**Background**

Clinics and gait laboratories train patients who can bear part of their weight on their forearms, but who cannot push or steer an ordinary walking frame. They ask for an omnidirectional walking trainer: a powered frame with a forearm pad and two hand grips. The patient steps in from the open rear and walks along with it. We are a small workshop and build such equipment to order for single customers, about 10 a year.

**Goals**

- Carry 80 kg leant on the pad.
- Drive in any direction at 0.25 m/s, and turn on the spot.
- Take a forward push of 100 N on each grip at once, at every setting, without yielding, slipping, running away or tipping.
- Set the pad's top at least from 925 to 1,175 mm, in steps of 30 mm or less, and the grips' tilt over at least 30 degrees. One therapist does both without tools.
- Leave 400 mm clear width at leg height.
- Let patient and therapist each stop it. It must hold still when power fails, and one person must then be able to wheel it away with 150 N or less.

**Constraints**

- It passes a 900 mm doorway.
- Two people lift it into a van: 45 kg at most.
- Power comes from an isolated 24 V, 27 A medical supply that stands apart. The customer's computer commands it over a serial lead, and the therapist's remote stop has a lead of its own.
- It works indoors on level, hard floors, and is wiped with disinfectant daily.
- It costs no more than 12,000 euros to make.

---

**What the trainer has to withstand**

1. **Pad load.** 80 kg is just under 800 N, and a patient may put all of it on one arm. On an uneven floor one wheel may hang free. With the load over a front post and 38 kg of trainer, taken as centred, the wheel beside that post then carries 800 x 407 / 600 + 373 / 2 = 730 N, and I design each wheel for that.
2. **Grip load.** The push is 2 x 100 N. A patient who pushes also leans, so I add 200 N down on each grip. With the grips tilted 30 degrees forward, their middle lies 166 ahead of the bar and 79 above it: 400 x 0.166 + 200 x 0.079 = 82 N m.

**Moving any way through a 900 mm door**

3. **Four roller wheels at 45 degrees.** Two driven wheels with castors cannot go sideways. Three roller wheels on the same 424 mm radius, with the rear left open, would let a load over a front post fall 62 mm outside the wheels. Wheels with slanted rollers would work, but need left-hand and right-hand versions. Four wheels on a 600 mm square, axles toward the middle, make all corners alike. The base is 781 mm wide.
4. **Rollers.** Each 150 mm wheel has two rows of five polyurethane barrels, half a pitch apart. One barrel covers 2 x asin(27/75) = 42 degrees of rim and only 36 are needed, so one is always on the floor. Acetal carriers hold their steel pins.

**Drives that stay out of the walking room**

5. **Drive inside the hub.** Motor and reducer fill 76 mm along the axle. Placed inboard, they would cut the 470 mm between the rear brakes by 107 mm, to 363. So a hollow aluminium spindle holds the motor inside and the wheel outside.
6. **Torque.** With all four wheels gripping, holding back 200 N takes 200 / (4 x 0.707) = 71 N at each rim, or 5.3 N m. The motor gives 0.1 N m x 101 x 0.7 = 7 N m, and the strain wave reducer is rated 7.8. At 32 rpm the rim runs at 0.25 m/s, which is also the speed along a diagonal, the slowest direction.
7. **Bearings.** Two 6810 bearings stand 28 mm apart. With 730 N on the outer row, the outer one carries 730 x 40.5 / 28 = 1,060 N of its 6.1 kN, and the reducer carries no weight.
8. **Brakes.** A spring-applied 0.5 N m brake on the motor shaft holds 0.5 x 101 = 50 N m at the wheel, before losses. A latching hand release on each lets the trainer be wheeled away.

**A base that is also the cable duct**

9. **Beams.** Three folded channels of 2 mm steel form a U, open to the rear. Closed tube would be stiffer, but twelve drive cables and their sockets could not be laid into it. Screwed covers close the channels.
10. **Corners.** A folded 5 mm bracket carries each drive, and a 5 mm fender carries the post. The post's foot stands 51 mm from the wheel's centre, so little bending reaches the beams.
11. **No suspension.** The open U has to twist to keep four wheels down. This saves parts and money, and needs a test.

**Posts, and a pad that one therapist can set**

12. **Frame.** The posts are steel tube, 25 x 1.5, cranked inward to stand under the pad's arms. With 800 N over one front post, its foot carries 800 x 430 / 646 = 530 N at an offset of 216 mm: 115 N m on 614 mm³, or 187 MPa. Against the 235 of S235 that would be too thin a margin under a patient, so the front posts are of S355: 355 / 187 = 1.9. Two crossed braces tie the sides together ahead of the legs.
13. **Height.** Powered columns would be easier to set, but the cost aim and the 45 kg speak against them. Stainless tubes slide in acetal sleeves and have 13 holes, 25 mm apart. A bought plunger on each post has a rest position, so both hands are free to lift. Even if one pin carried all 800 N, it would press on the tube's wall with 800 / (8 x 2) = 50 MPa.
14. **Pad.** Plywood, foam and vinyl-coated cloth lie on a 6 mm aluminium frame. The cloth wipes clean. The stop button sits between the hands.

**Grips that cannot slip**

15. **Teeth, with clamps to take up play.** Two clamps with 3 kN a screw and friction of 0.15 hold 2 x 2 x 6,000 x 0.15 x 9.5 mm = 34 N m, far under 82. So a sliding lock beside each clamp engages ten teeth, 5 degrees apart. Each lock takes 41 N m / 24.5 mm = 1,670 N, or 1,670 / (10 x 4.5 x 0.36) = 103 MPa on the straight part of the teeth's flanks, against about 240 at which the aluminium yields. The bar's pin holes are the weakest link: 41 N m / 17 mm over 6 x 2 mm is 201 MPa, against about 315 that the stainless wall bears in a hole.

**Power, stops and cables**

16. All four drives at their limit, with brakes, take 4 x 5.6 + 4 x 0.29 = 23.6 A of the supply's 27. The box on the front beam holds four driver boards and a control board.
17. Each stop opens two channels. Either one cuts the drive power and closes the brakes.
18. Drive leads plug into sockets in the beams. The stop button's cable is coiled in the left front post, so it follows the pad's height.

**Making ten a year**

- Beams, brackets, covers, guard and box: laser-cut, and folded where needed.
- Posts, braces and handlebar: bent on a tube bender.
- Hubs, spindles, shafts, sleeves and rollers: turned. Carriers, clamps and locks: milled.
- Pad board and foam: routed.
- Bought: motors, reducers, brakes, encoders, bearings, plungers, grips, connectors, switches and screws.

Nothing needs a mould or a press tool, which ten trainers a year would not repay.

**Assembly and service**

1. Weld the base flat, then the posts with the pad frame as a gauge. Ream the sleeve seats and tap the plunger bosses in one jig, and powder-coat.
2. Pin the rollers into the carriers, and put two carriers on each hub.
3. Build each drive. Mesh the reducer in the open, with the wave generator last.
4. Bolt on the drives, add the brakes and plug in.
5. Lay the cables, close the beams, screw the guard to the front beam's top, then hang and wire the box.
6. Lower the inner posts, fit the plungers and screw down the pad frame. The frame's 11 mm holes let each post stand 1.5 mm off its place.
7. Fit pad, stop button and handlebar. Test both stops with the wheels raised, then proof-load the pad.

For service, a drive comes off with six M5 screws and two plugs, once the cable tie round its brake is cut. At the front, the guard comes off first.

**Check against the brief**

- 80 kg on the pad: to be tested by proof load; 187 MPa by the sum above. The front posts are loaded anew at every step, so the fatigue life of their bends and welds has to be worked out too.
- Any direction at 0.25 m/s, turning on the spot: met by gearing and rated torque; to be tested under load.
- 100 N on each grip, strength: met for the bar and its locks by the sums above; for the posts, with the pad loaded too, to be tested.
- Holding that push back: met while all four wheels grip. **Missed as a lasting push with a light load on the pad**, where the push takes the weight off the rear wheels and the front pair would need 10.6 N m each: above the 7 rated, and only within the 14 peak. The controller must therefore close all four brakes, which hold 50 N m each, once a motor has taken more than its rated 2.7 A for a second; this function is still to be written. Whether the two front wheels grip the floor well enough for that, and whether the unloaded rear swings round, is to be tested.
- The same push without tipping: **missed with an empty pad.** At the top setting it makes 200 x 1.27 = 254 N m, while the weight gives back at most 373 x 0.3 = 112. I estimate that the patient must rest about 440 N on the pad there, and 350 N at middle height, and more when leaning on grips that are tilted forward. A cure needs ballast or much longer front legs. I keep the compact square base, and the customer must be told. But two legs must reach at least 254 / 373 = 0.68 m ahead of the centre of gravity, with rubber feet just off the floor. Their grip and margin have to be worked out, within their share of the 6.7 kg left, and the push tested with the pad empty.
- Pad height: met, 900 to 1,200 mm in steps of 25.
- Grip tilt: met, 35 degrees in eight settings.
- Both set by one therapist without tools: met in layout, by knobs, levers and sprung locks. One hand must hold the pad while the other pulls the last knob, or the pad drops. Whether one person manages that, and the four posts slide without jamming, is to be tested.
- Clear width: met, 447 mm between the braces' lower ends, and 409 at ankle height between the front drives' leads, where the guard stands. These leads lie free between cable tie and plug, so the 409 is to be measured on the first trainer, and the leads clipped back if they sag inward. In the last 50 mm before the front beam, the drives' leads and plugs would leave less than 400. So a smooth guard of 2 mm aluminium, 390 wide, stops the legs 57 mm short of the beam.
- Stops, and holding without power: met in layout; to be tested.
- Wheeling away: estimated at 100 N, to be tested. Push on the braces, not on the grips.
- Doorway: met as drawn, 781 mm. The legs and the arm have to stay within the 900 as well, and the arm has to pass under the lintel.
- Mass: open. The estimate is 38.3 kg with the guard, but without legs and arm, which have the other 6.7 kg between them. To be weighed with them.
- Supply: met, 23.6 A for drives and brakes, and little over 1 A for the rest.
- Computer and remote stop: met, each lead has its own gland in the box.
- Daily wiping: to be tested.
- Cost: not costed, which has to be done against the 12,000 euros before release. Hand-set height, four equal corners and processes without moulds serve it.

Other weak spots: the carriers clear the floor by only 3 mm, so sills are out. **Missed: floor leads that stay clear of the wheels.** All three must hang from an overhead arm, where no wheel or foot catches them. Its height and reach, its hold on the frame, and how the leads follow a turn on the spot have to be worked out.

The model below has neither the legs nor the arm yet, and they hold up release.

design.py (build123d, millimetres) builds the pieces and their assembly, and ends with product, the parts list, where each made piece names the folder of its shop programs. Its other words: bodies: what moves as one, the first standing still; joins: how the copies of a body hold; joints: a tree, each at 0 in the pose drawn; stops: copies that meet at the end of a range; couples: gears, screws, belts and cables; rolls: how it runs on the floor; springs: their two ends; cables: drawn only; order: each copy with the way it comes from, and how far; show: about six seconds of the product at work; along: threaded on before the wire is fixed; carries: the load of its use; yearly: how many are made in a year; spec: the ratings, loads, sizes and flows of such a product; drives: what moves each axis; tools: tool points with their payload. Part 1 of 4:

FILE: design.py
"""Omnidirectional walking trainer: a tube walker on a U-shaped base with four driven roller wheels.

+x is forward, -y is the patient's right, and the origin lies on the floor between the wheels.
"""
from math import acos, asin, atan2, copysign, cos, degrees, hypot, pi, radians, sin, sqrt, tan

from build123d import *

# ---------------------------------------------------------------- layout
TRACK = 600  # wheel centres, both ways
WHEEL_D = 150
AXLE_Z = WHEEL_D / 2
WHEEL_RADIAL = TRACK / sqrt(2)  # from the middle of the base to a wheel
CORNERS = {"front right": -45, "front left": 45, "rear left": 135, "rear right": 225}  # the way each axle points
CLEAR = {2.5: 2.9, 3: 3.4, 4: 4.5, 5: 5.5, 6: 6.6, 8: 9}  # ISO 273 clearance holes
CLINCH_HOLE = {3: 4.2, 4: 5.4}
LEAD_IN, CENTRE_DEPTH = 0.5, 1.5

# ---------------------------------------------------------------- base
BEAM_LEN, BEAM_H, BEAM_W, BEAM_LIP, BEAM_T = 434, 120, 31, 18, 2
BEAM_IN, BEAM_Z = 326, 35  # inner face from the middle, lower edge over the floor
BEAM_MID, BEAM_TOP = BEAM_Z + BEAM_H / 2, BEAM_Z + BEAM_H
COVER_T, COVER_GAP = 1.5, 1
COVER_SCREW_X, COVER_SCREW_EDGE = 200, 11
SCREW_ROWS = (BEAM_H / 2 - COVER_SCREW_EDGE, COVER_SCREW_EDGE - BEAM_H / 2)
BASE_OUT = BEAM_IN + BEAM_W + COVER_T
GROMMET_X, GROMMET_Z, GROMMET_PLAY = 190, 58, 0.2
BEAM_GROMMET, BOX_GROMMET, STOP_GROMMET = (25, 19, 31), (30, 24, 36), (12, 8, 14)  # groove, bore and rim
DRIVE_POLES, BRAKE_POLES, POLE_PITCH, OUTLET_W, OUTLET_BACK, OUTLET_MOUTH, PLUG_BACK = 12, 2, 3, 10, 9, 8, 14  # each drive plugs into a beam
OUTLET_XS, OUTLET_Z = {DRIVE_POLES: 186, BRAKE_POLES: 204}, 90
BEAM_ENDS = {"Right": ((1,), (-1,)), "Left": ((-1,), (1,)), "Front": ((-1, 1), (-1, 1))}  # the ends with a grommet, and those with sockets
PLATE_T, PLATE_BEND_R, WING_ANGLE = 5, 5, 45  # corner brackets and fenders
PLATE_IN = -44  # the bracket's inner face, along the axle from the wheel's middle
WEB_HALF = WHEEL_RADIAL + PLATE_IN - BEAM_LEN / sqrt(2)
WING_LEN = BASE_OUT - (WHEEL_RADIAL + PLATE_IN + WEB_HALF) / sqrt(2)
WING_HOLE, WING_HOLE_Z = WING_LEN - 15, 143  # the stop button's cable enters the front beam here
CLIP_W, CLIP_T, CLIP_HOLE, CLIP_REACH, LOOM_D = 10, 1.2, 4.4, 8, 8  # nylon P-clips
LOOM_Z, LOOM_CLIP_X = 40, 35  # the rear drives' cables cross the front brackets under the brakes
LOOM_SCREWS = [(s * LOOM_CLIP_X, LOOM_Z + LOOM_D / 2 + CLIP_REACH - AXLE_Z) for s in (-1, 1)]
FENDER_HALF, FENDER_DEPTH, FENDER_R = 106, 112, 78
POST_HOLE, POST_SINK = 25.3, 4  # the posts stand in the fenders
GUARD_REACH, GUARD_HALF, GUARD_T, GUARD_BEND_R, GUARD_ON_BEAM = 57, 195, 2, 10, 24  # keeps the legs off the leads and plugs before the front beam
GUARD_SCREW_IN, GUARD_SCREW_YS = 15, (-170, 0, 170)  # on the front beam's top

# ---------------------------------------------------------------- tube frame
POST_D, POST_WALL, POST_BEND_R = 25, 1.5, 50
POST_Y, POST_TOP, FOOT_X = 255, 808, 323
REAR_X, REAR_KNEE, REAR_CRANK = -239, 272, 378
FRONT_X, FRONT_KNEE, FRONT_CRANK = 107, 290, 355
FOOT_Z = BEAM_TOP + PLATE_T - POST_SINK
REAR_POST = [(-FOOT_X, 0, FOOT_Z), (-FOOT_X, 0, REAR_KNEE), (REAR_X, 0, REAR_CRANK), (REAR_X, 0, POST_TOP)]
FRONT_POST = [(FOOT_X, 0, FOOT_Z), (FOOT_X, 0, FRONT_KNEE), (FRONT_X, 0, FRONT_CRANK), (FRONT_X, 0, POST_TOP)]
RAIL_D, RAIL_WALL, RAIL_BEND_R = 19, 1.2, 38
RAIL_OUT, RAIL_IN = POST_Y + (POST_D + RAIL_D) / 2, POST_Y - (POST_D + RAIL_D) / 2
RAIL_Z, RAIL_LOW_Z, RAIL_REAR, RAIL_LOW_END, BRACE_X = 516, 286, -267, 265, 418
TIE_Z, TIE_OVERHANG = 798, 52
TIE_LEN = FRONT_X - REAR_X + 2 * TIE_OVERHANG
LOOP_D, LOOP_LEN, LOOP_DROP, LOOP_BEND_R, LOOP_X = 6, 56, 18, 9, -180
LOOP = [(-LOOP_LEN / 2, 0, 0), (-LOOP_LEN / 2, 0, -LOOP_DROP), (LOOP_LEN / 2, 0, -LOOP_DROP), (LOOP_LEN / 2, 0, 0)]


def brace_path(side, front):
    """Along one side, diagonally down to the other side, and back to that side's front post."""
    return [(RAIL_REAR, side * RAIL_OUT, RAIL_Z), (front, side * RAIL_OUT, RAIL_Z),
            (front, -side * RAIL_IN, RAIL_LOW_Z), (RAIL_LOW_END, -side * RAIL_IN, RAIL_LOW_Z)]


RIGHT_BRACE, LEFT_BRACE = brace_path(-1, BRACE_X), brace_path(1, BRACE_X - RAIL_D)

# ---------------------------------------------------------------- pad and its height setting
PAD_TOP, PAD_T, PAD_LOWEST, PAD_HIGHEST = 1025, 46, 900, 1200
PAD_DOWN, PAD_UP = PAD_TOP - PAD_LOWEST, PAD_HIGHEST - PAD_TOP
PAD_Z = PAD_TOP - PAD_T  # underside of the board
PAD_REAR, PAD_FRONT, PAD_HALF = -300, 250, 300
PAD_ARM, PAD_BOW = 100, 140  # widths of the arms and of the front
PAD_CORNER_R, PAD_INNER_R, PAD_END_R, PAD_EDGE_R = 170, 130, 30, 12
VINYL_T, BOARD_T = 1, 18
FOAM_T = PAD_T - VINYL_T - BOARD_T
FRAME_T, FRAME_W, FRAME_INSET, FRAME_END_R = 6, 60, 20, 10  # aluminium strip under the board
FRAME_Z = PAD_Z - FRAME_T
PAD_SCREWS = [(x, s * y) for x, y in ((-190, POST_Y - 5), (50, POST_Y - 5), (195, 130)) for s in (-1, 1)]
TEE_NUT_HOLE, TEE_NUT_SEAT, TEE_NUT_T, TEE_NUT_LEN = 6.5, 18, 1.2, 12
POST_SCREW_HOLE, POST_WASHER_D, POST_WASHER_T, HEAD_ROOM = 11, 21, 4, 26  # each post may stand 1.5 off its place
POD_X, POD_D, POD_BORE, POD_RIM_D, POD_T, POD_PCD, POD_THREAD = 200, 42, 30, 50, 2, 36, 8  # the stop button's pod, between the hands
POD_HOLE, STOP_HOLE, STOP_TRAVEL, STOP_DEEP = POD_D + 0.4, 16.2, 4, 28
STOP_CLIP_D, STOP_CABLE_X, STOP_CLIP_YS, STOP_CLIP_PILOT = 3, 160, (50, 140), 2.5  # its cable under the board
STOP_CLIP_SCREWS = [(STOP_CABLE_X - STOP_CLIP_D / 2 - CLIP_REACH, y) for y in STOP_CLIP_YS]
INNER_D, INNER_WALL, INNER_LEN = 19, 2, 400
INDEX_HOLE, INDEX_PITCH = 9, 25
OVERRUN = 1  # the stops lie so far past the end holes
INDEX_COUNT = (PAD_HIGHEST - PAD_LOWEST) // INDEX_PITCH + 1
SLEEVE_RIM, SLEEVE_BORE, SLEEVE_SEAT, SLEEVE_HOLE = 3, 19.6, 22.5, 14
SLEEVE_D = SLEEVE_SEAT + 0.08
HEAD_D, HEAD_SPIGOT, HEAD_THREAD = 22, 15, 16
HEAD_BORE, HEAD_BORE_TOP, HEAD_OUTLET, HEAD_OUTLET_Z, HEAD_GROMMET_LEN, FOOT_BORE = 10, 11, 6, 8, 8, 11  # a cable way through each inner post
HEAD_LEN = FRAME_Z - PAD_DOWN - OVERRUN - POST_TOP - SLEEVE_RIM  # it meets the sleeve under the lowest setting
INNER_Z = FRAME_Z - HEAD_LEN - INNER_LEN
INNER_BORE = INNER_D - 2 * INNER_WALL
SLEEVE_LEN = POST_TOP - INNER_Z - PAD_UP - OVERRUN  # the foot meets it over the highest setting
SEAT_DEPTH = SLEEVE_LEN + 2
FOOT_D, FOOT_LEN, FOOT_SPIGOT, FOOT_PIN, FOOT_PIN_Z = 21.4, 10, 18, 4, 9
KNOB_Z, KNOB_D, KNOB_T, KNOB_NECK_D, KNOB_NECK, KNOB_EDGE_R = 774, 48, 14, 24, 10, 4
KNOB_M, KNOB_PITCH, KNOB_HOLE, KNOB_NOSE_D, KNOB_HEX = 16, 1.5, 17, 12, 19  # each knob is a clamping index plunger
KNOB_PIN_D, KNOB_PIN_LEN, KNOB_TRAVEL = 8, 5, 6  # its sprung pin enters a hole of the inner post
INDEX_FIRST = KNOB_Z - PAD_UP - INNER_Z - (INDEX_HOLE - KNOB_PIN_D) / 2  # the post rests on the pin
BOSS_D, BOSS_FOOT, BOSS_OUT = 22, 8, 24  # its horns and its face, from the post's axis
KNOB_IN = 32  # the knob's neck, from the post's axis
KNOB_CAP_D, KNOB_CAP_T = 17, 3
KNOB_OUT = KNOB_IN + KNOB_NECK + KNOB_T

# ---------------------------------------------------------------- handlebar
BAR_X, BAR_Z, BAR_RISE = 205, 946, 20  # its axis under the pad, and the stems' slope in degrees
GRIP_X, GRIP_Y, GRIP_TOP, GRIP_D, GRIP_LEN, GRIP_END = 309, 140, 1146, 31, 98, 4
STEM = (GRIP_X - BAR_X, (GRIP_X - BAR_X) * tan(radians(BAR_RISE)), GRIP_TOP - GRIP_END - BAR_Z)
HANDLEBAR = [(STEM[0], -GRIP_Y, STEM[2]), (STEM[0], -GRIP_Y, STEM[1]), (0, -GRIP_Y, 0),
             (0, GRIP_Y, 0), (STEM[0], GRIP_Y, STEM[1]), (STEM[0], GRIP_Y, STEM[2])]
CLAMP_Y, CLAMP_LEN, SADDLE_W, CLAMP_CAP_W, CLAMP_CAP_H, CLAMP_GAP, CLAMP_R = 75, 48, 42, 20, 14, 1, 4
CLAMP_SCREW_X, CLAMP_THREAD, LEVER_TURN, LEVER_TURNS_OFF = 16, 14, 75, 11
CLAMP_SINK_D, CLAMP_SINK = 11, 6.5  # the screw's head lies under the lever's sweep
SADDLE_H = FRAME_Z - BAR_Z
SADDLE_SCREWS = [(sx * CLAMP_SCREW_X, sy * 15) for sx in (-1, 1) for sy in (-1, 1)]
TILT_BACK, TILT_FORWARD = 5, 30  # with the levers undone
BAR_WALL, DOWEL_D, DOWEL_LEN, DOWEL_TIP, DOWEL_CHAMFER = 2, 6, 26, 17, 0.6  # a dowel in the bar ends its tilt in each saddle
DOWEL_SEAT, DOWEL_LEAN, DOWEL_SWING = DOWEL_D - 0.02, (TILT_BACK - TILT_FORWARD) / 2, radians(TILT_BACK + TILT_FORWARD) / 2
TILT_SLOT_LEN = 2 * (DOWEL_TIP - DOWEL_CHAMFER) * sin(DOWEL_SWING) + DOWEL_D * cos(DOWEL_SWING)
TILT_SLOT_W, TILT_SLOT_TOP = 6.5, 18.5
TILT_STEP, SERRATION_D, TOOTH_H, TOOTH_TIP_R, TOOTH_PLAY = 5, 50, 1, 0.45, 0.1  # a serrated lock on the bar holds the tilt at each saddle
LEDGE_W, LEDGE_Z, LEDGE_TEETH = 5, 16, 10  # the saddle's serrated ledge, on its inner side
LOCK_W, LOCK_LEN, LOCK_LEG, LOCK_BORE, LOCK_GAP, LOCK_TRAVEL = 36, 30, 8, 19.1, 0.5, 6
LOCK_TAB, LOCK_TAB_T, LOCK_TAB_R = 18, 5, 6.5  # for finger and thumb, under the bar
LOCK_NOTCHES = LEDGE_TEETH + (TILT_BACK + TILT_FORWARD) // TILT_STEP
LOCK_Y = CLAMP_Y - SADDLE_W / 2 - LOCK_GAP  # its serrated end
LOCK_PIN_Y, LOCK_PIN_LEN, LOCK_SLOT_W = 39, 30, 6.1  # a cross pin in the bar carries its torque and ends its travel
LOCK_SLOT_Y = LOCK_Y - LOCK_PIN_Y - LOCK_TRAVEL / 2
LOCK_SPRING_D, LOCK_SPRING_WIRE, LOCK_SPRING_COILS, LOCK_SPRING_FREE = 24, 1.8, 9, 58
LOCK_SPRING_LEN = 2 * (LOCK_Y - LOCK_LEN)

# ---------------------------------------------------------------- roller wheel (z along the axle, outward, 0 between the rows)
ROLLERS, ROW_Z = 5, 18
ROLLER_PITCH = 360 / ROLLERS
ROLLER_D, ROLLER_LEN = 32, 54
PIN_R = (WHEEL_D - ROLLER_D) / 2  # from the axle to a roller's pin
ROLLER_BORE, BUSH_D, BUSH_LEN, PIN_HOLE, PIN_D, PIN_THREAD = 8.8, 9, 55.6, 6, 5.96, 9
LUG_IN, LUG_OUT = 28, 34  # a lug's faces, from the roller's middle
CARRIER_D, CARRIER_FACE, CARRIER_BORE, CARRIER_CORNER_R, CARRIER_RIM = 144, 35, 78, 4.5, 14
CARRIER_BACK_D, POCKET_GAP, POCKET_RISE = 120, 1, 2.5
WHEEL_PCD, CARRIER_WASHER_T = 90, 0.8
CAP_D, CAP_RIM, CAP_TOP, CAP_FLAT_D, CAP_STEP, CAP_DOME_R, CAP_SPOT = 102, 3, 48, 56, 1, 80, 8.5
CAP_BORE, CAP_ROOF, CAP_WELL_D, CAP_WELL = 78, 40, 30, 44  # room for the reducer's screws and hub
HUB_D, HUB_FLANGE_D, HUB_FLANGE_HALF, HUB_LAND_D, HUB_MOUTH_D, HUB_PCD, HUB_THREAD = 77.9, 98, 4, 61.5, 66, 72, 8

# ---------------------------------------------------------------- drive inside the hub
BEARING_BORE, BEARING_OD, BEARING_W, BEARING_INNER_OD = 50, 65, 7, 55  # 6810-2RS
BEARING_ZS = (-26, 2)
SPINDLE_BACK, SPINDLE_END, SPINDLE_FLANGE_D, SPINDLE_FLANGE_T, SPINDLE_SHOULDER_D = -36, 10.5, 70, 9, 54
SPINDLE_NOSE, SPINDLE_PILOT, SPINDLE_BORE, NOSE_THREAD = 12, 5, 8.5, 7  # the flexspline's seat
PILOT_PLAY = 0.01  # at the three pilots that centre the reducer's gears
MOUNT_PCD, MOUNT_SCREWS, MOUNT_HOLE = 60, 6, 48
END_SCREW_ANGLE = 30  # two screws hold the end shield while the drive is off the base
SHIELD_PILOT_D, SHIELD_SPIGOT_D, SHIELD_SPIGOT = 47.7, 46, 2
SLOT_W, SLOT_FROM, SLOT_DEPTH, SHIELD_SLOT_DEPTH, NOTCH_TO = 11, 19, 7.5, 5.5, 28.5  # cable way, open to the rim
SMALL_BORE, SMALL_OD, SMALL_W, SMALL_INNER_OD, SMALL_LIP_D = 8, 16, 5, 10.6, 13.5  # 688
BEARING_SEAT, SPINDLE_D = BEARING_OD - 0.02, BEARING_BORE - 0.01  # N7 for the turning ring, h6 for the standing one
SMALL_SEAT, SHAFT_SEAT, SMALL_FLOAT = SMALL_OD + 0.02, SMALL_BORE + 0.005, 0.3  # bonded outside, k5 inside
SMALL_ZS = (SPINDLE_BACK + SHIELD_SPIGOT - SMALL_W, -4)
SMALL_RELIEF = SMALL_ZS[1] + SMALL_W + 1
STATOR_D, STATOR_BORE, STACK_LEN, STATOR_SLOTS = 40, 25.5, 8, 12
WINDING_D, WINDING_BORE, WINDING_H, LEAD_LEN, LEAD_ANGLE = 37, 28.1, 3.6, 10, 65
WINDING_R = (WINDING_D + WINDING_BORE) / 4
STATOR_Z, STATOR_SEAT_D, WINDING_ROOM_D, WINDING_ROOM = -10, 40.05, 39, 5
ROTOR_D, ROTOR_BORE, ROTOR_LEN, ROTOR_POLES = 24.7, 17, 12, 14
ROTOR_Z = STATOR_Z - (STACK_LEN + ROTOR_LEN) / 2
SHAFT_END_D, SHAFT_NECK_D, SHAFT_BODY_D, SHAFT_COLLAR_D, SHAFT_COLLAR, SHAFT_BACK, SHAFT_THREAD = 6, 7.6, 10, 20, 2.5, -55, 9
SHAFT_END_SEAT = SHAFT_END_D - 0.01
SPLINE_D, SPLINE_W, SPLINE_PCD, SPLINE_SCREWS, SPLINE_PD = 50, 6, 44, 6, 35.56  # strain wave set, size 14
CUP_LEN, FLEX_BOSS_D, FLEX_BOSS_T, FLEX_BORE, FLEX_PCD = 18.5, 23, 3, 11, 17
WAVE_HUB_D, WAVE_HUB, RATIO = 14.6, 4, 101  # the flexspline stands, and the circular spline's 202 teeth turn the wheel
SET_SCREW_WAYS, SET_SCREW_TURN = ((1, 0, 0), (0, 1, 0)), 45
SPLINE_SEAT = SPINDLE_NOSE + CUP_LEN  # also the hub's end
SPLINE_FACE = SPLINE_SEAT + SPLINE_W
WAVE_FACE = SPLINE_FACE + WAVE_HUB
SHAFT_FRONT = WAVE_FACE - 0.2
CUP_ROOM_D, RING_SPIGOT, WASHER_T, WASHER_BORE = 38, 7, 3, FLEX_BORE + 0.1
SPRING_D, SPRING_BORE, SPRING_T, SPRING_WAVES = 56, 50.4, 0.6, 6  # preloads the wheel bearings
SPRING_H, KEEPER_T, KEEPER_SCREWS, KEEPER_THREAD = SPINDLE_END - BEARING_ZS[1] - BEARING_W, 3, 3, 8
BRAKE_D, BRAKE_LEN, BRAKE_PCD, BRAKE_DISC, BRAKE_PLATE, BRAKE_HUB_D, BRAKE_HUB = 46, 25, 40, 4, 2.5, 10.5, 8
BRAKE_COIL, BRAKE_LEAD = 6.6, (0, -37.75, 12.1)  # where the coil body begins, and where its leads end
KEY_W, KEY_LEN, KEY_SEAT = 2, 8, 1.2  # DIN 6885 A
KEY_Z = PLATE_IN - BRAKE_HUB / 2
ENCODER_D, ENCODER_T, ENCODER_H, ENCODER_GAP, ENCODER_PCD, ENCODER_THREAD = 28, 2, 4.5, 1, 22, 4.5
DISC_D, DISC_T, DISC_HUB_D, DISC_LEN, DISC_SCREW = 24, 0.8, 18, 6.5, 3.5
DISC_SHOULDER = SPINDLE_BACK + SHIELD_SPIGOT + ENCODER_H + ENCODER_GAP + DISC_LEN  # on the shaft; it sets the encoder's gap

# ---------------------------------------------------------------- control box (its origin: the middle of its lower rear edge)
BOX_D, BOX_HALF, BOX_H, BOX_Z, BOX_T = 130, 160, 163, 25, 1.5
BOX_EDGE = 2 * BOX_T  # outer radius of its bends
BOX_FLANGE, BOX_FLANGE_CLEAR, BOX_RELIEF, BOX_SEAM = 20, 24, 1.6, 0.3
LID_SCREW_Y, LID_SCREW_XS, LID_SCREW_ZS = 148, (38, 92), (40, 140)
BOX_SCREW_YS, KEY_HOLE = (149, 72), 8  # the upper screws also hold the side walls
BOX_GROMMET_Y, BOX_GROMMET_Z, GROMMET_ROOM = 72, 85, 40
PANEL_X, GLAND_Z, FUSE_Z, SWITCH_Z = 100, 135, 61, 29  # fittings in the right wall
GLAND_HOLE, FUSE_HOLE, SWITCH_HOLE = 16.3, 14.2, 23
FLOOR_GLAND = (72, -120)
SOCKET_Y, SOCKET_Z, SOCKET_HOLE, SOCKET_PIN_R = -100, 24, 20.2, 4.5
RESISTOR_AT, RESISTOR_LEN, RESISTOR_ENDS, RESISTOR_FOOT, RESISTOR_HOLES = (66, 122), 50, 70, 2.5, ((-20, -11), (20, 11))  # on the floor
STRIP_X, STRIP_Y, STRIP_LEN, STRIP_SCREW_X, STRIP_SLOT = 68, -128, 80, 35, (58, 7)
PCB_T, STANDOFF_LEN, PCB_HOLE, PCB_EDGE, PCB_CORNER_R = 1.6, 8, 3.2, 4, 2
DRIVER_SIZE, DRIVER_YS, DRIVER_Z = (62, 72), (-108, 108, 36, -36), 122  # one for each corner
CONTROL_SIZE, CONTROL_X = (210, 84), 70
DRIVER_HOLES = [(sx * (DRIVER_SIZE[0] / 2 - PCB_EDGE), sy * (DRIVER_SIZE[1] / 2 - PCB_EDGE)) for sx in (-1, 1) for sy in (-1, 1)]
CONTROL_HOLES = [(sx * (CONTROL_SIZE[0] / 2 - PCB_EDGE), sy * (CONTROL_SIZE[1] / 2 - PCB_EDGE)) for sx in (-1, 0, 1) for sy in (-1, 1)]
DRIVER_PLUGS = {"power": (-15, 29), "control": (11, 31), "motor": (-12, -29), "sensors": (4, -31), "brake": (18, -31)}
CONTROL_PLUGS = {"supply": (-74, -31), "switch": (-52, -35), "io": (-30, -35), "serial": (40, -35), "remote": (-52, -6), "stop": (76, -6), "resistor": (78, 33)}
CHANNEL_XS, CHANNEL_PLUGS = (-45, 45, 15, -15), {"power": (0, 33), "control": (0, 17)}
PHASE_D, SIGNAL_D, THIN_D, CORE_D, WIRE_D, FLOOR_LEAD_D, SUPPLY_LEAD_D = 3.5, 3, 2.5, 1.5, 3.4, 5, 8
STRAP_W, STRAP_T, STRAP_Z, LEAD_PITCH = 3.6, 1.2, -63, 3.4  # a cable tie, and the leads side by side under it
LANES = ((-1.8, -1), (1.7, -1), (0, 1.9))  # how phase, sensor and brake cable lie in a loom
COIL_R, COIL_LEN, COIL_TURNS = 8, 260, 16  # the stop button's cable is coiled in the left front post
LEAD_R = (BRAKE_D + PHASE_D) / 2  # the motor's cables are tied to the brake
PLUG_H = 8  # where a lead leaves its plug, over the board

UP = (Align.CENTER, Align.CENTER, Align.MIN)
DOWN = (Align.CENTER, Align.CENTER, Align.MAX)


# ================================================================ features that several pieces share
def step(d, z0, z1):
    """A round step about the z axis."""
    return Solid.make_cylinder(d / 2, abs(z1 - z0), Plane.XY.offset(min(z0, z1)))


def bore(d, start, way, depth):
    """A round hole from a point, along a direction."""
    return Solid.make_cylinder(d / 2, depth, Plane(start, z_dir=way))


def rims(builder, *places):
    """The circular edges about the z axis at each (diameter, z)."""
    circles = builder.edges().filter_by(GeomType.CIRCLE)
    return [e for d, z in places for e in circles if abs(2 * e.radius - d) < 1e-3 and (e.arc_center - Vector(0, 0, z)).length < 1e-3]


def circle_points(pcd, count, start=0):
    return [(pcd / 2 * cos(radians(start + k * 360 / count)), pcd / 2 * sin(radians(start + k * 360 / count))) for k in range(count)]


def tap_drill(m):
    """Tapping drill and pitch of a metric coarse thread."""
    return {2.5: (2.05, 0.45), 3: (2.5, 0.5), 4: (3.3, 0.7), 5: (4.2, 0.8), 6: (5, 1), 8: (6.8, 1.25)}[m]


def drilled_depth(m, depth):
    """A blind thread is drilled three pitches deeper."""
    return depth + 3 * tap_drill(m)[1]


def blind_thread(m, depth, start, way):
    """A tapped hole with its drilled run-out and the drill's point."""
    r, deep = tap_drill(m)[0] / 2, drilled_depth(m, depth)
    with BuildPart(mode=Mode.PRIVATE) as hole:
        with BuildSketch(Plane.XZ):
            Polygon((0, 0), (m / 2, 0), (m / 2, depth), (r, depth), (r, deep), (0, deep + r / tan(radians(59))), align=None)
        revolve(axis=Axis.Z)
    return Plane(start, z_dir=way) * hole.part


def centre_hole(z):
    """The tailstock's centre, in an end that faces -z."""
    return Solid.make_cone(CENTRE_DEPTH * tan(radians(30)), 0, CENTRE_DEPTH, Plane.XY.offset(z))


def folded(plane, points, t, r):
    """The section of a bent sheet: t thick about a middle line, with inner radius r."""
    with BuildSketch(plane, mode=Mode.PRIVATE) as section:
        with BuildLine():
            FilletPolyline(*points, radius=r + t / 2)
        trace(line_width=t)
    return section.sketch


def bent_tube(points, d, wall, r):
    """Tube (or rod, without a wall) along straights joined by bends of radius r."""
    with BuildPart(mode=Mode.PRIVATE) as tube:
        with BuildLine() as path:
            FilletPolyline(*points, radius=r)
        with BuildSketch(Plane(points[0], z_dir=Vector(points[1]) - Vector(points[0]))):
            Circle(d / 2)
            if wall:
                Circle(d / 2 - wall, mode=Mode.SUBTRACT)
        sweep(path=path.line)
    return tube.part


# ================================================================ base
SIDE_COVER_SCREWS = [(x, y) for x in (-COVER_SCREW_X, 0, COVER_SCREW_X) for y in SCREW_ROWS]
FRONT_COVER_SCREWS = [(x, y) for x in (-COVER_SCREW_X, COVER_SCREW_X) for y in SCREW_ROWS]
BOX_SCREWS = [(s * x, y) for s in (-1, 1) for x, y in zip(BOX_SCREW_YS, SCREW_ROWS)]
BEAM_NUT_HOLES = {"Right": SIDE_COVER_SCREWS, "Left": SIDE_COVER_SCREWS, "Front": FRONT_COVER_SCREWS + BOX_SCREWS}


def outlet_length(poles):
    return POLE_PITCH * poles / 2 + 4


def web_openings(name):
    """The holes for a beam's grommets and sockets."""
    grommets, outlets = BEAM_ENDS[name]
    with BuildSketch(mode=Mode.PRIVATE) as openings:
        with Locations(*[(end * GROMMET_X, GROMMET_Z - BEAM_MID) for end in grommets]):
            Circle((BEAM_GROMMET[0] + GROMMET_PLAY) / 2)
        for poles, x in OUTLET_XS.items():
            with Locations(*[(end * x, OUTLET_Z - BEAM_MID) for end in outlets]):
                RectangleRounded(OUTLET_W + 0.4, outlet_length(poles) + 0.4, 0.5)
    return openings.sketch


def channel(name):
    """Lipped channel along x, its web on z = 0; the cover closes it as a cable duct."""
    y, z = (BEAM_H - BEAM_T) / 2, BEAM_W - BEAM_T / 2
    lip = BEAM_H / 2 - BEAM_LIP
    with BuildPart() as beam:
        section = folded(Plane.YZ, [(-lip, z), (-y, z), (-y, BEAM_T / 2), (y, BEAM_T / 2), (y, z), (lip, z)], BEAM_T, BEAM_T)
        extrude(section, amount=BEAM_LEN / 2, both=True)
        extrude(web_openings(name), amount=BEAM_T, mode=Mode.SUBTRACT)
        for x, row in BEAM_NUT_HOLES[name]:
            add(bore(CLINCH_HOLE[4], (x, row, BEAM_W), (0, 0, -1), BEAM_T), mode=Mode.SUBTRACT)
    return beam.part


def make_right_beam():
    return channel("Right")


def make_left_beam():
    return channel("Left")


def make_front_beam():
    """Its top has three more nuts, for the leg guard."""
    with BuildPart() as beam:
        add(channel("Front"))
        for y in GUARD_SCREW_YS:
            add(bore(CLINCH_HOLE[4], (y, BEAM_H / 2, GUARD_SCREW_IN), (0, -1, 0), BEAM_T), mode=Mode.SUBTRACT)
    return beam.part


def beam_cover(screws, cable_holes=()):
    with BuildPart() as cover:
        with BuildSketch():
            RectangleRounded(BEAM_LEN - 2 * COVER_GAP, BEAM_H, 2)
            with Locations(*screws):
                Circle(CLEAR[4] / 2, mode=Mode.SUBTRACT)
            for place in cable_holes:
                with Locations(place):
                    Circle((BOX_GROMMET[0] + GROMMET_PLAY) / 2, mode=Mode.SUBTRACT)
        extrude(amount=COVER_T)
    return cover.part


def make_side_cover():
    return beam_cover(SIDE_COVER_SCREWS)


def make_front_cover():
    return beam_cover(FRONT_COVER_SCREWS + BOX_SCREWS, [(x, BOX_GROMMET_Z - BEAM_MID) for x in (-BOX_GROMMET_Y, BOX_GROMMET_Y)])


def make_leg_guard():
    """Hangs from the front beam's top; x = 0 is the beam's inner face, and z = 0 its top."""
    half, face = GUARD_T / 2, GUARD_T / 2 - GUARD_REACH
    with BuildPart() as guard:
        section = folded(Plane.XZ, [(GUARD_ON_BEAM, half), (face, half), (face, -BEAM_H)], GUARD_T, GUARD_BEND_R)
        extrude(section, amount=GUARD_HALF, both=True)
        fillet(guard.edges().filter_by(Axis.X).group_by(Axis.Z)[0], GUARD_BEND_R)
        with Locations(*[(GUARD_SCREW_IN, y, 0) for y in GUARD_SCREW_YS]):
            Hole(CLEAR[4] / 2)
    return guard.part


def mount_opening():
    """Pilot hole for the drive, with the cable notch under it."""
    with BuildSketch(mode=Mode.PRIVATE) as opening:
        Circle(MOUNT_HOLE / 2)
        with Locations((0, -NOTCH_TO / 2)):
            SlotCenterToCenter(NOTCH_TO, SLOT_W, rotation=90)
    return opening.sketch


def wing_plane():
    """At the cable hole of a bracket's wing, on the beam's side."""
    c, s = cos(radians(WING_ANGLE)), sin(radians(WING_ANGLE))
    return Plane((-WEB_HALF - WING_HOLE * c, WING_HOLE_Z - AXLE_Z, WING_HOLE * s), z_dir=(-s, 0, -c))


def make_corner_bracket():
    """Carries one drive; its wings close the ends of the beams. The axle is the z axis."""
    wing, half = radians(WING_ANGLE), PLATE_T / 2
    root = (WEB_HALF - half * tan(wing / 2), half)
    tip = (WEB_HALF + WING_LEN * cos(wing) - half * sin(wing), WING_LEN * sin(wing) + half * cos(wing))
    with BuildPart() as bracket:
        section = folded(Plane.XZ.offset(AXLE_Z - BEAM_MID), [(-tip[0], tip[1]), (-root[0], root[1]), root, tip], PLATE_T, PLATE_BEND_R)
        extrude(section, amount=BEAM_H / 2, both=True)
        extrude(mount_opening(), amount=PLATE_T, mode=Mode.SUBTRACT)
        with PolarLocations(MOUNT_PCD / 2, MOUNT_SCREWS):
            Hole(CLEAR[5] / 2)
        with Locations(*LOOM_SCREWS):
            Hole(4 / 2)
        with Locations(wing_plane()):
            Cylinder((STOP_GROMMET[0] + GROMMET_PLAY) / 2, PLATE_T, align=DOWN, mode=Mode.SUBTRACT)
    return bracket.part


def make_fender():
    """Covers a wheel and carries a post; y runs outward from the bracket's inner face. Turned over, it fits the next corner."""
    shoulder = (FENDER_HALF - WEB_HALF) * tan(radians(WING_ANGLE))
    with BuildPart() as fender:
        with BuildSketch() as plan:
            Polygon((WEB_HALF, 0), (FENDER_HALF, shoulder), (FENDER_HALF, FENDER_DEPTH),
                    (-FENDER_HALF, FENDER_DEPTH), (-FENDER_HALF, shoulder), (-WEB_HALF, 0), align=None)
            fillet(plan.vertices().group_by(Axis.Y)[-1], FENDER_R)
            fillet(plan.vertices().group_by(Axis.Y)[0], PLATE_T + PLATE_BEND_R)
            with Locations(((FOOT_X - POST_Y) / sqrt(2), (FOOT_X + POST_Y) / sqrt(2) - WHEEL_RADIAL - PLATE_IN)):
                Circle(POST_HOLE / 2, mode=Mode.SUBTRACT)
        extrude(amount=PLATE_T / 2, both=True)
    return fender.part


# ================================================================ tube frame
def outer_post(path, side):
    with BuildPart() as post:
        add(bent_tube(path, POST_D, POST_WALL, POST_BEND_R))
        add(bore(KNOB_HOLE, (path[-1][0], 0, KNOB_Z), (0, side, 0), POST_D), mode=Mode.SUBTRACT)
        add(bore(SLEEVE_SEAT, path[-1], (0, 0, -1), SEAT_DEPTH), mode=Mode.SUBTRACT)
    return post.part


def make_right_rear_post():
    return outer_post(REAR_POST, -1)


def make_left_rear_post():
    return outer_post(REAR_POST, 1)


def make_right_front_post():
    return outer_post(FRONT_POST, -1)


def make_left_front_post():
    return outer_post(FRONT_POST, 1)


def make_right_brace():
    return bent_tube(RIGHT_BRACE, RAIL_D, RAIL_WALL, RAIL_BEND_R)


def make_left_brace():
    return bent_tube(LEFT_BRACE, RAIL_D, RAIL_WALL, RAIL_BEND_R)


def make_tie():
    with BuildPart() as tie:
        with BuildSketch():
            Circle(RAIL_D / 2)
            Circle(RAIL_D / 2 - RAIL_WALL, mode=Mode.SUBTRACT)
        extrude(amount=TIE_LEN)
    return tie.part


def make_strap_loop():
    return bent_tube(LOOP, LOOP_D, 0, LOOP_BEND_R)


def boss_blank():
    with BuildPart() as boss:
        add(step(BOSS_D, BOSS_FOOT, BOSS_OUT))
        chamfer(rims(boss, (BOSS_D, BOSS_OUT)), LEAD_IN)
    return boss.part


def make_knob_boss():
    """Saddled to the post, whose axis is the y axis."""
    with BuildPart() as boss:
        add(boss_blank())
        Cylinder(POST_D / 2, 2 * BOSS_D, rotation=(90, 0, 0), mode=Mode.SUBTRACT)
        Hole(KNOB_M / 2)
    return boss.part


# ================================================================ height setting
def sleeve_blank():
    with BuildPart() as sleeve:
        add([step(SLEEVE_D, -SLEEVE_LEN, 0), step(POST_D, 0, SLEEVE_RIM)])
        Hole(SLEEVE_BORE / 2)
        chamfer(rims(sleeve, (POST_D, SLEEVE_RIM), (SLEEVE_D, -SLEEVE_LEN)), LEAD_IN)
    return sleeve.part


def make_guide_sleeve():
    """The plunger's nose passes through its side, and so keeps it in the post."""
    with BuildPart() as sleeve:
        add(sleeve_blank())
        add(bore(SLEEVE_HOLE, (0, 0, KNOB_Z - POST_TOP), (0, 1, 0), POST_D), mode=Mode.SUBTRACT)
    return sleeve.part


def make_inner_post():
    with BuildPart() as post:
        with BuildSketch():
            Circle(INNER_D / 2)
            Circle(INNER_BORE / 2, mode=Mode.SUBTRACT)
        extrude(amount=INNER_LEN)
        with Locations(*[(0, 0, INDEX_FIRST + k * INDEX_PITCH) for k in range(INDEX_COUNT)]):
            Cylinder(INDEX_HOLE / 2, 2 * INNER_D, rotation=(90, 0, 0), mode=Mode.SUBTRACT)
        with Locations((0, 0, FOOT_PIN_Z)):
            Cylinder(FOOT_PIN / 2, 2 * INNER_D, rotation=(90, 0, 0), mode=Mode.SUBTRACT)
    return post.part


def head_blank():
    with BuildPart() as head:
        add([step(INNER_BORE - 0.2, -HEAD_SPIGOT, 0), step(HEAD_D, 0, HEAD_LEN)])
        chamfer(rims(head, (INNER_BORE - 0.2, -HEAD_SPIGOT), (HEAD_D, HEAD_LEN)), LEAD_IN)
        add(step(HEAD_BORE, -HEAD_SPIGOT, HEAD_BORE_TOP), mode=Mode.SUBTRACT)
    return head.part


def make_post_head():
    with BuildPart() as head:
        add(head_blank())
        add(blind_thread(8, HEAD_THREAD, (0, 0, HEAD_LEN), (0, 0, -1)), mode=Mode.SUBTRACT)
        add(bore(HEAD_OUTLET, (0, 0, HEAD_OUTLET_Z), (1, 0, 0), HEAD_D), mode=Mode.SUBTRACT)
    return head.part


def foot_blank():
    with BuildPart() as foot:
        add([step(FOOT_D, -FOOT_LEN, 0), step(INNER_BORE - 0.2, 0, FOOT_SPIGOT)])
        chamfer(rims(foot, (FOOT_D, -FOOT_LEN), (INNER_BORE - 0.2, FOOT_SPIGOT)), 2 * LEAD_IN)
        Hole(FOOT_BORE / 2)
    return foot.part


def make_post_foot():
    """Guides the inner post's lower end and stops it from being pulled out."""
    with BuildPart() as foot:
        add(foot_blank())
        with Locations((0, 0, FOOT_PIN_Z)):
            Cylinder(FOOT_PIN / 2, 2 * INNER_D, rotation=(90, 0, 0), mode=Mode.SUBTRACT)
    return foot.part


# ================================================================ pad and handlebar
def horseshoe(rear, front, half, bow, arm, corner_r, inner_r, end_r):
    """A U that opens to the rear."""
    with BuildSketch(mode=Mode.PRIVATE) as plan:
        Polygon((rear, -half), (front, -half), (front, half), (rear, half), (rear, half - arm),
                (front - bow, half - arm), (front - bow, arm - half), (rear, arm - half), align=None)
        ends, inner, outer = plan.vertices().group_by(Axis.X)
        for corners, r in ((outer, corner_r), (inner, inner_r), (ends, end_r)):
            fillet([v for v in plan.vertices() if any(v.distance_to(c) < 1e-6 for c in corners)], r)
    return plan.sketch


def pad_plan(inset):
    return horseshoe(PAD_REAR + inset, PAD_FRONT - inset, PAD_HALF - inset, PAD_BOW - 2 * inset, PAD_ARM - 2 * inset,
                     PAD_CORNER_R - inset, PAD_INNER_R + inset, PAD_END_R - inset)


POST_PLACES = [(x, s * POST_Y) for x in (REAR_X, FRONT_X) for s in (-1, 1)]
SADDLE_PLACES = [(BAR_X + x, s * CLAMP_Y + y) for s in (-1, 1) for x, y in SADDLE_SCREWS]
TEE_NUT_PLACES = PAD_SCREWS + SADDLE_PLACES


def frame_plan():
    with BuildSketch(mode=Mode.PRIVATE) as plan:
        add(horseshoe(PAD_REAR + FRAME_INSET, PAD_FRONT - FRAME_INSET, PAD_HALF - FRAME_INSET, FRAME_W, FRAME_W,
                      PAD_CORNER_R - FRAME_INSET, PAD_CORNER_R - FRAME_INSET - FRAME_W, FRAME_END_R))
        with Locations(*POST_PLACES):
            Circle(POST_SCREW_HOLE / 2, mode=Mode.SUBTRACT)
        with Locations(*TEE_NUT_PLACES):
            Circle(CLEAR[5] / 2, mode=Mode.SUBTRACT)
        with Locations((POD_X, 0)):
            Circle((STOP_GROMMET[0] + GROMMET_PLAY) / 2, mode=Mode.SUBTRACT)
    return plan.sketch


def make_pad_frame():
    with BuildPart() as frame:
        extrude(frame_plan(), amount=FRAME_T)
        with Locations((POD_X, 0)):
            with PolarLocations(POD_PCD / 2, 3):
                Hole(CLEAR[3] / 2)
    return frame.part


def make_pad_board():
    with BuildPart() as board:
        extrude(pad_plan(VINYL_T), amount=BOARD_T)
        with Locations(*POST_PLACES):
            Hole(HEAD_ROOM / 2)
        with Locations((POD_X, 0)):
            Hole(POD_HOLE / 2)
        with Locations(*STOP_CLIP_SCREWS):
            Hole(STOP_CLIP_PILOT / 2)
        with Locations(*[(x, y, BOARD_T) for x, y in TEE_NUT_PLACES]):
            CounterBoreHole(TEE_NUT_HOLE / 2, TEE_NUT_SEAT / 2, TEE_NUT_T)
    return board.part


def cushion(inset, z0, z1):
    with BuildPart(mode=Mode.PRIVATE) as block:
        extrude(Pos(0, 0, z0) * pad_plan(inset), amount=z1 - z0)
        fillet(block.edges().group_by(Axis.Z)[-1], PAD_EDGE_R + VINYL_T - inset)
    return block.part


def make_pad_foam():
    with BuildPart() as foam:
        add(cushion(VINYL_T, 0, FOAM_T))
        with Locations((POD_X, 0)):
            Hole(POD_HOLE / 2)
    return foam.part


def make_pad_cover():
    with BuildPart() as cover:
        add(cushion(0, 0, PAD_T))
        add(cushion(VINYL_T, 0, PAD_T - VINYL_T), mode=Mode.SUBTRACT)
        with Locations((POD_X, 0)):
            Hole(POD_HOLE / 2)
    return cover.part


def pod_blank():
    with BuildPart() as pod:
        add([step(POD_D, 0, PAD_T), step(POD_RIM_D, PAD_T, PAD_T + POD_T)])
        Hole(STOP_HOLE / 2)
        add(step(POD_BORE, 0, PAD_T), mode=Mode.SUBTRACT)
        chamfer(rims(pod, (POD_D, 0), (POD_RIM_D, PAD_T + POD_T)), 2 * LEAD_IN)
    return pod.part


def make_stop_pod():
    """Stands on the pad frame and holds the stop button level with the pad; its rim is the button's yellow ground."""
    with BuildPart() as pod:
        add(pod_blank())
        for x, y in circle_points(POD_PCD, 3):
            add(blind_thread(3, POD_THREAD, (x, y, 0), (0, 0, 1)), mode=Mode.SUBTRACT)
    return pod.part


def make_handlebar():
    with BuildPart() as bar:
        add(bent_tube(HANDLEBAR, RAIL_D, BAR_WALL, RAIL_BEND_R))
        with Locations((0, -CLAMP_Y), (0, CLAMP_Y)):
            Cylinder(DOWEL_SEAT / 2, 2 * RAIL_D, rotation=(0, DOWEL_LEAN, 0), mode=Mode.SUBTRACT)
        with Locations((0, -LOCK_PIN_Y), (0, LOCK_PIN_Y)):
            Cylinder(DOWEL_SEAT / 2, 2 * RAIL_D, rotation=(0, DOWEL_LEAN + 90, 0), mode=Mode.SUBTRACT)
    return bar.part


def clamp_half(width, height):
    """Half a clamp above the bar, whose axis is the y axis."""
    with BuildPart(mode=Mode.PRIVATE) as half:
        with BuildSketch(Plane.XY.offset(CLAMP_GAP / 2)):
            RectangleRounded(CLAMP_LEN, width, CLAMP_R)
        extrude(amount=height - CLAMP_GAP / 2)
        Cylinder(RAIL_D / 2, 2 * width, rotation=(90, 0, 0), mode=Mode.SUBTRACT)
    return half.part


def serrated_disc(notches, play=0):
    """A disc about the y axis with round-bottomed notches along its top, one to a step of the tilt; play makes it larger all round."""
    tip, root = TOOTH_TIP_R + play, TOOTH_H - TOOTH_TIP_R - play
    middle, edge = SERRATION_D / 2 - TOOTH_TIP_R, SERRATION_D / 2 + play

    def at(r, steps):
        return Vector(0, r).rotate(Axis.Z, TILT_STEP * (notches / 2 - steps))
    with BuildSketch(Plane.XZ, mode=Mode.PRIVATE) as disc:
        with BuildLine():
            for k in range(notches):
                centre, flanks = at(middle, k + 0.5), []
                for steps, side in ((k, 1), (k + 1, -1)):
                    crest = at(middle, steps)
                    normal = (crest - centre).normalized().rotate(Axis.Z, side * degrees(acos(TOOTH_H / (crest - centre).length)))
                    flanks.append(Line(crest - normal * tip, centre + normal * root))
                    RadiusArc(at(edge, steps), flanks[-1] @ 0, side * tip)
                ThreePointArc(flanks[0] @ 1, at(middle - root, k + 0.5), flanks[1] @ 1)
            ThreePointArc(at(edge, notches), (0, -edge), at(edge, 0))
        make_face()
    return disc.sketch


def make_clamp_saddle():
    """Its ledge, toward +y, has the teeth that the tilt lock slides into."""
    with BuildPart() as saddle:
        add(Pos(0, LEDGE_W / 2) * clamp_half(SADDLE_W + LEDGE_W, SADDLE_H))
        with Locations((0, SADDLE_W / 2, LEDGE_Z)):
            Box(CLAMP_LEN, LEDGE_W, LEDGE_Z, align=(Align.CENTER, Align.MIN, Align.MAX), mode=Mode.SUBTRACT)
        extrude(Pos(0, SADDLE_W / 2) * serrated_disc(LEDGE_TEETH, TOOTH_PLAY), amount=LEDGE_W, dir=(0, 1, 0), mode=Mode.SUBTRACT)
        for x in (-CLAMP_SCREW_X, CLAMP_SCREW_X):
            add(blind_thread(6, CLAMP_THREAD, (x, 0, CLAMP_GAP / 2), (0, 0, 1)), mode=Mode.SUBTRACT)
        with Locations(*SADDLE_SCREWS):
            Hole(CLEAR[5] / 2)
        with BuildSketch():
            SlotOverall(TILT_SLOT_LEN, TILT_SLOT_W)
        extrude(amount=TILT_SLOT_TOP, mode=Mode.SUBTRACT)
    return saddle.part


def make_clamp_cap():
    with BuildPart() as cap:
        add(clamp_half(CLAMP_CAP_W, CLAMP_CAP_H))
        with Locations((-CLAMP_SCREW_X, 0)):
            Hole(CLEAR[6] / 2)
        with Locations((CLAMP_SCREW_X, 0, CLAMP_CAP_H)):
            CounterBoreHole(CLEAR[6] / 2, CLAMP_SINK_D / 2, CLAMP_SINK)
    return cap.part


def lock_section():
    """An arch that straddles the bar, whose axis is the y axis."""
    with BuildSketch(Plane.XZ, mode=Mode.PRIVATE) as section:
        Circle(SERRATION_D / 2)
        Rectangle(LOCK_W, SERRATION_D, align=(Align.CENTER, Align.MIN), mode=Mode.INTERSECT)
        Rectangle(LOCK_W, LOCK_TAB, align=(Align.CENTER, Align.MAX))
        Circle(LOCK_BORE / 2, mode=Mode.SUBTRACT)
        Rectangle(LOCK_BORE, LOCK_TAB, align=(Align.CENTER, Align.MAX), mode=Mode.SUBTRACT)
        fillet(section.vertices().group_by(Axis.Y)[0], 2 * LEAD_IN)
    return section.sketch


def make_tilt_lock():
    """Slides along the bar on its cross pin; its serrated end is at y = 0, its finger tabs at the other. The teeth and the slot are greased."""
    with BuildPart() as lock:
        extrude(lock_section(), amount=LEDGE_W, dir=(0, 1, 0))
        extrude(serrated_disc(LOCK_NOTCHES), amount=LEDGE_W, dir=(0, 1, 0), mode=Mode.INTERSECT)
        extrude(Pos(0, LEDGE_W) * lock_section(), amount=LOCK_LEN - LEDGE_W, dir=(0, 1, 0))
        with BuildSketch(Plane.YZ):
            with Locations((LOCK_SLOT_Y, 0)):
                SlotCenterToCenter(LOCK_TRAVEL, LOCK_SLOT_W)
            with Locations((LOCK_LEN - LOCK_TAB_T, -LOCK_LEG)):
                RectangleRounded(2 * LOCK_LEN, LOCK_LEN, LOCK_TAB_R, align=Align.MAX)
        extrude(amount=LOCK_W, both=True, mode=Mode.SUBTRACT)
    return lock.part


def make_lock_spring():
    """Lies round the bar and presses the two locks apart, into the saddles' teeth."""
    return ring(LOCK_SPRING_D, LOCK_SPRING_D - 2 * LOCK_SPRING_WIRE, 0, LOCK_SPRING_LEN)


# ================================================================ roller wheel
def make_roller():
    """A barrel of 95 Shore A, whose outline is an arc of the wheel's rim."""
    end = sqrt((WHEEL_D / 2) ** 2 - (ROLLER_LEN / 2) ** 2) - PIN_R
    with BuildPart() as roller:
        with BuildSketch(Plane.XZ):
            with BuildLine():
                ThreePointArc((end, -ROLLER_LEN / 2), (ROLLER_D / 2, 0), (end, ROLLER_LEN / 2))
                Polyline((end, ROLLER_LEN / 2), (0, ROLLER_LEN / 2), (0, -ROLLER_LEN / 2), (end, -ROLLER_LEN / 2))
            make_face()
        revolve(axis=Axis.Z)
        Hole(ROLLER_BORE / 2)
    return roller.part


def make_roller_bush():
    """Stands out of the roller at both ends, and runs against the lugs. A knurl keeps it in the roller."""
    with BuildPart() as bush:
        Cylinder(BUSH_D / 2, BUSH_LEN)
        chamfer(bush.edges().filter_by(GeomType.CIRCLE), 0.3)
        Hole(PIN_HOLE / 2)
    return bush.part

def pin_blank(d=PIN_D):
    with BuildPart() as pin:
        Cylinder(d / 2, 2 * LUG_OUT)
        chamfer(pin.edges().filter_by(GeomType.CIRCLE), 0.3)
    return pin.part


def make_roller_pin():
    with BuildPart() as pin:
        add(pin_blank())
        for end in (-1, 1):
            add(blind_thread(4, PIN_THREAD, (0, 0, end * LUG_OUT), (0, 0, -end)), mode=Mode.SUBTRACT)
    return pin.part


def carrier_blank():
    with BuildPart() as blank:
        with BuildSketch(Plane.XZ):
            with BuildLine():
                Polyline((CAP_D / 2, CARRIER_FACE), (CARRIER_BORE / 2, CARRIER_FACE), (CARRIER_BORE / 2, HUB_FLANGE_HALF), (CARRIER_BACK_D / 2, HUB_FLANGE_HALF),
                         (CARRIER_D / 2, ROW_Z - CARRIER_RIM / 2), (CARRIER_D / 2, ROW_Z + CARRIER_RIM / 2))
                RadiusArc((CARRIER_D / 2, ROW_Z + CARRIER_RIM / 2), (CAP_D / 2, CARRIER_FACE), -CAP_DOME_R)
            make_face()
        revolve(axis=Axis.Z)
        chamfer(rims(blank, (CARRIER_BORE, HUB_FLANGE_HALF)), 2 * LEAD_IN)
    return blank.part


def roller_pocket():
    """The room for the roller that lies across the +x axis."""
    floor, outside = PIN_R - ROLLER_D / 2 - POCKET_GAP, WHEEL_D / 2 + 2
    with BuildSketch(mode=Mode.PRIVATE) as pocket:
        with BuildLine():
            ThreePointArc((floor + POCKET_RISE, -LUG_IN), (floor, 0), (floor + POCKET_RISE, LUG_IN))
            Polyline((floor + POCKET_RISE, LUG_IN), (outside, LUG_IN), (outside, -LUG_IN), (floor + POCKET_RISE, -LUG_IN))
        make_face()
        fillet(pocket.vertices().group_by(Axis.X)[0], CARRIER_CORNER_R)
    return pocket.sketch


def fork_notch():
    """The gap between two lugs, about the +x axis, where the pins' screws lie."""
    half = radians(ROLLER_PITCH / 2)
    root, outside = LUG_OUT / sin(half), WHEEL_D / 2 + 2
    with BuildSketch(mode=Mode.PRIVATE) as notch:
        Polygon((root, 0), (outside, (root - outside) * tan(half)), (outside, (outside - root) * tan(half)), align=None)
        fillet(notch.vertices().sort_by(Axis.X)[0], CARRIER_CORNER_R)
    return notch.sketch


def make_carrier():
    """A star with five forked arms; two of them, back to back, make a wheel."""
    with BuildPart() as carrier:
        add(carrier_blank())
        with BuildSketch():
            with PolarLocations(0, ROLLERS):
                add(roller_pocket())
            with PolarLocations(0, ROLLERS, ROLLER_PITCH / 2):
                add(fork_notch())
        extrude(amount=CARRIER_FACE, mode=Mode.SUBTRACT)
        with PolarLocations(WHEEL_PCD / 2, ROLLERS, ROLLER_PITCH / 2):
            Hole(CLEAR[4] / 2)
        with Locations((0, 0, ROW_Z)):
            with PolarLocations(PIN_R, ROLLERS):
                Cylinder(PIN_HOLE / 2, 2 * LUG_OUT + 1, rotation=(90, 0, 0), mode=Mode.SUBTRACT)
    return carrier.part


def hub_blank():
    back, front = BEARING_ZS
    with BuildPart() as hub:
        add([step(HUB_D, back, SPLINE_SEAT), step(HUB_FLANGE_D, -HUB_FLANGE_HALF, HUB_FLANGE_HALF)])
        Hole(HUB_LAND_D / 2)
        add([step(BEARING_SEAT, back, back + BEARING_W), step(BEARING_SEAT, front, SPLINE_SEAT),
             step(HUB_MOUTH_D, front + BEARING_W + 1, SPLINE_SEAT)], mode=Mode.SUBTRACT)
        chamfer(rims(hub, (HUB_D, back), (BEARING_SEAT, back), (HUB_FLANGE_D, -HUB_FLANGE_HALF), (HUB_FLANGE_D, HUB_FLANGE_HALF)), LEAD_IN)
        chamfer(rims(hub, (HUB_D, SPLINE_SEAT), (HUB_MOUTH_D, SPLINE_SEAT), (BEARING_SEAT, front + BEARING_W + 1)), 0.3)
    return hub.part


def make_hub():
    with BuildPart() as hub:
        add(hub_blank())
        with PolarLocations(WHEEL_PCD / 2, 2 * ROLLERS):
            Hole(4 / 2)
        for x, y in circle_points(HUB_PCD, SPLINE_SCREWS):
            add(blind_thread(3, HUB_THREAD, (x, y, SPLINE_SEAT), (0, 0, -1)), mode=Mode.SUBTRACT)
    return hub.part


def cap_blank():
    rim, crown = CARRIER_FACE + CAP_RIM, CAP_TOP - CAP_STEP
    with BuildPart() as cap:
        with BuildSketch(Plane.XZ):
            with BuildLine():
                Polyline((CAP_FLAT_D / 2, crown), (CAP_FLAT_D / 2 - CAP_STEP, CAP_TOP), (0, CAP_TOP), (0, CARRIER_FACE), (CAP_D / 2, CARRIER_FACE), (CAP_D / 2, rim))
                RadiusArc((CAP_D / 2, rim), (CAP_FLAT_D / 2, crown), -CAP_DOME_R)
            make_face()
        revolve(axis=Axis.Z)
        add([step(CAP_BORE, CARRIER_FACE, CAP_ROOF), step(CAP_WELL_D, CARRIER_FACE, CAP_WELL)], mode=Mode.SUBTRACT)
        chamfer(rims(cap, (CAP_BORE, CARRIER_FACE)), LEAD_IN)
    return cap.part


def make_hub_cap():
    """Covers the reducer, and is centred on the spline ring."""
    with BuildPart() as cap:
        add(cap_blank())
        for x, y in circle_points(WHEEL_PCD, ROLLERS, ROLLER_PITCH / 2):
            add(bore(CLEAR[4], (x, y, CARRIER_FACE), (0, 0, 1), CAP_RIM), mode=Mode.SUBTRACT)
            add(bore(CAP_SPOT, (x, y, CARRIER_FACE + CAP_RIM), (0, 0, 1), CAP_TOP), mode=Mode.SUBTRACT)
    return cap.part


# ================================================================ drive
def spindle_blank():
    flange, pilot = SPINDLE_BACK + SPINDLE_FLANGE_T, SPINDLE_NOSE + SPINDLE_PILOT
    with BuildPart() as spindle:
        add([step(SPINDLE_FLANGE_D, SPINDLE_BACK, flange), step(SPINDLE_SHOULDER_D, flange, BEARING_ZS[0]), step(SPINDLE_D, BEARING_ZS[0], SPINDLE_END),
             step(FLEX_BOSS_D, SPINDLE_END, SPINDLE_NOSE), step(FLEX_BORE - PILOT_PLAY, SPINDLE_NOSE, pilot)])
        Hole(SPINDLE_BORE / 2)
        add([step(SHIELD_SPIGOT_D, SPINDLE_BACK, SPINDLE_BACK + SHIELD_SPIGOT + LEAD_IN), step(STATOR_SEAT_D, SPINDLE_BACK, STATOR_Z),
             step(WINDING_ROOM_D, STATOR_Z, STATOR_Z + WINDING_ROOM), step(SMALL_SEAT, STATOR_Z, SMALL_ZS[1] + SMALL_W + SMALL_FLOAT),
             step(SMALL_LIP_D, STATOR_Z, SMALL_RELIEF)], mode=Mode.SUBTRACT)
        chamfer(rims(spindle, (SPINDLE_FLANGE_D, SPINDLE_BACK), (SPINDLE_FLANGE_D, flange), (SHIELD_SPIGOT_D, SPINDLE_BACK),
                     (STATOR_SEAT_D, SPINDLE_BACK + SHIELD_SPIGOT + LEAD_IN), (SMALL_SEAT, STATOR_Z + WINDING_ROOM)), LEAD_IN)
        chamfer(rims(spindle, (SPINDLE_D, SPINDLE_END), (FLEX_BORE - PILOT_PLAY, pilot)), 0.3)
    return spindle.part


def cable_slot(z):
    """The leads are laid into it from the rim, with their plug on."""
    with BuildSketch(Plane.XY.offset(z), mode=Mode.PRIVATE) as slot:
        with Locations((0, -(SLOT_FROM + SPINDLE_FLANGE_D / 2) / 2)):
            SlotCenterToCenter(SPINDLE_FLANGE_D / 2 - SLOT_FROM, SLOT_W, rotation=90)
    return slot.sketch


def make_spindle():
    """Hollow stub axle: the wheel runs on its outside, the motor lies in it, and its nose holds the flexspline."""
    with BuildPart() as spindle:
        add(spindle_blank())
        for m, places in ((5, circle_points(MOUNT_PCD, MOUNT_SCREWS)), (3, circle_points(MOUNT_PCD, 2, END_SCREW_ANGLE))):
            for x, y in places:
                add(bore(m, (x, y, SPINDLE_BACK), (0, 0, 1), SPINDLE_FLANGE_T), mode=Mode.SUBTRACT)
        for x, y in circle_points(FLEX_PCD, SPLINE_SCREWS):
            add(blind_thread(3, NOSE_THREAD, (x, y, SPINDLE_NOSE), (0, 0, -1)), mode=Mode.SUBTRACT)
        for x, y in circle_points(SPLINE_PCD, KEEPER_SCREWS):
            add(blind_thread(3, KEEPER_THREAD, (x, y, SPINDLE_END), (0, 0, -1)), mode=Mode.SUBTRACT)
        extrude(cable_slot(SPINDLE_BACK), amount=SLOT_DEPTH, mode=Mode.SUBTRACT)
    return spindle.part
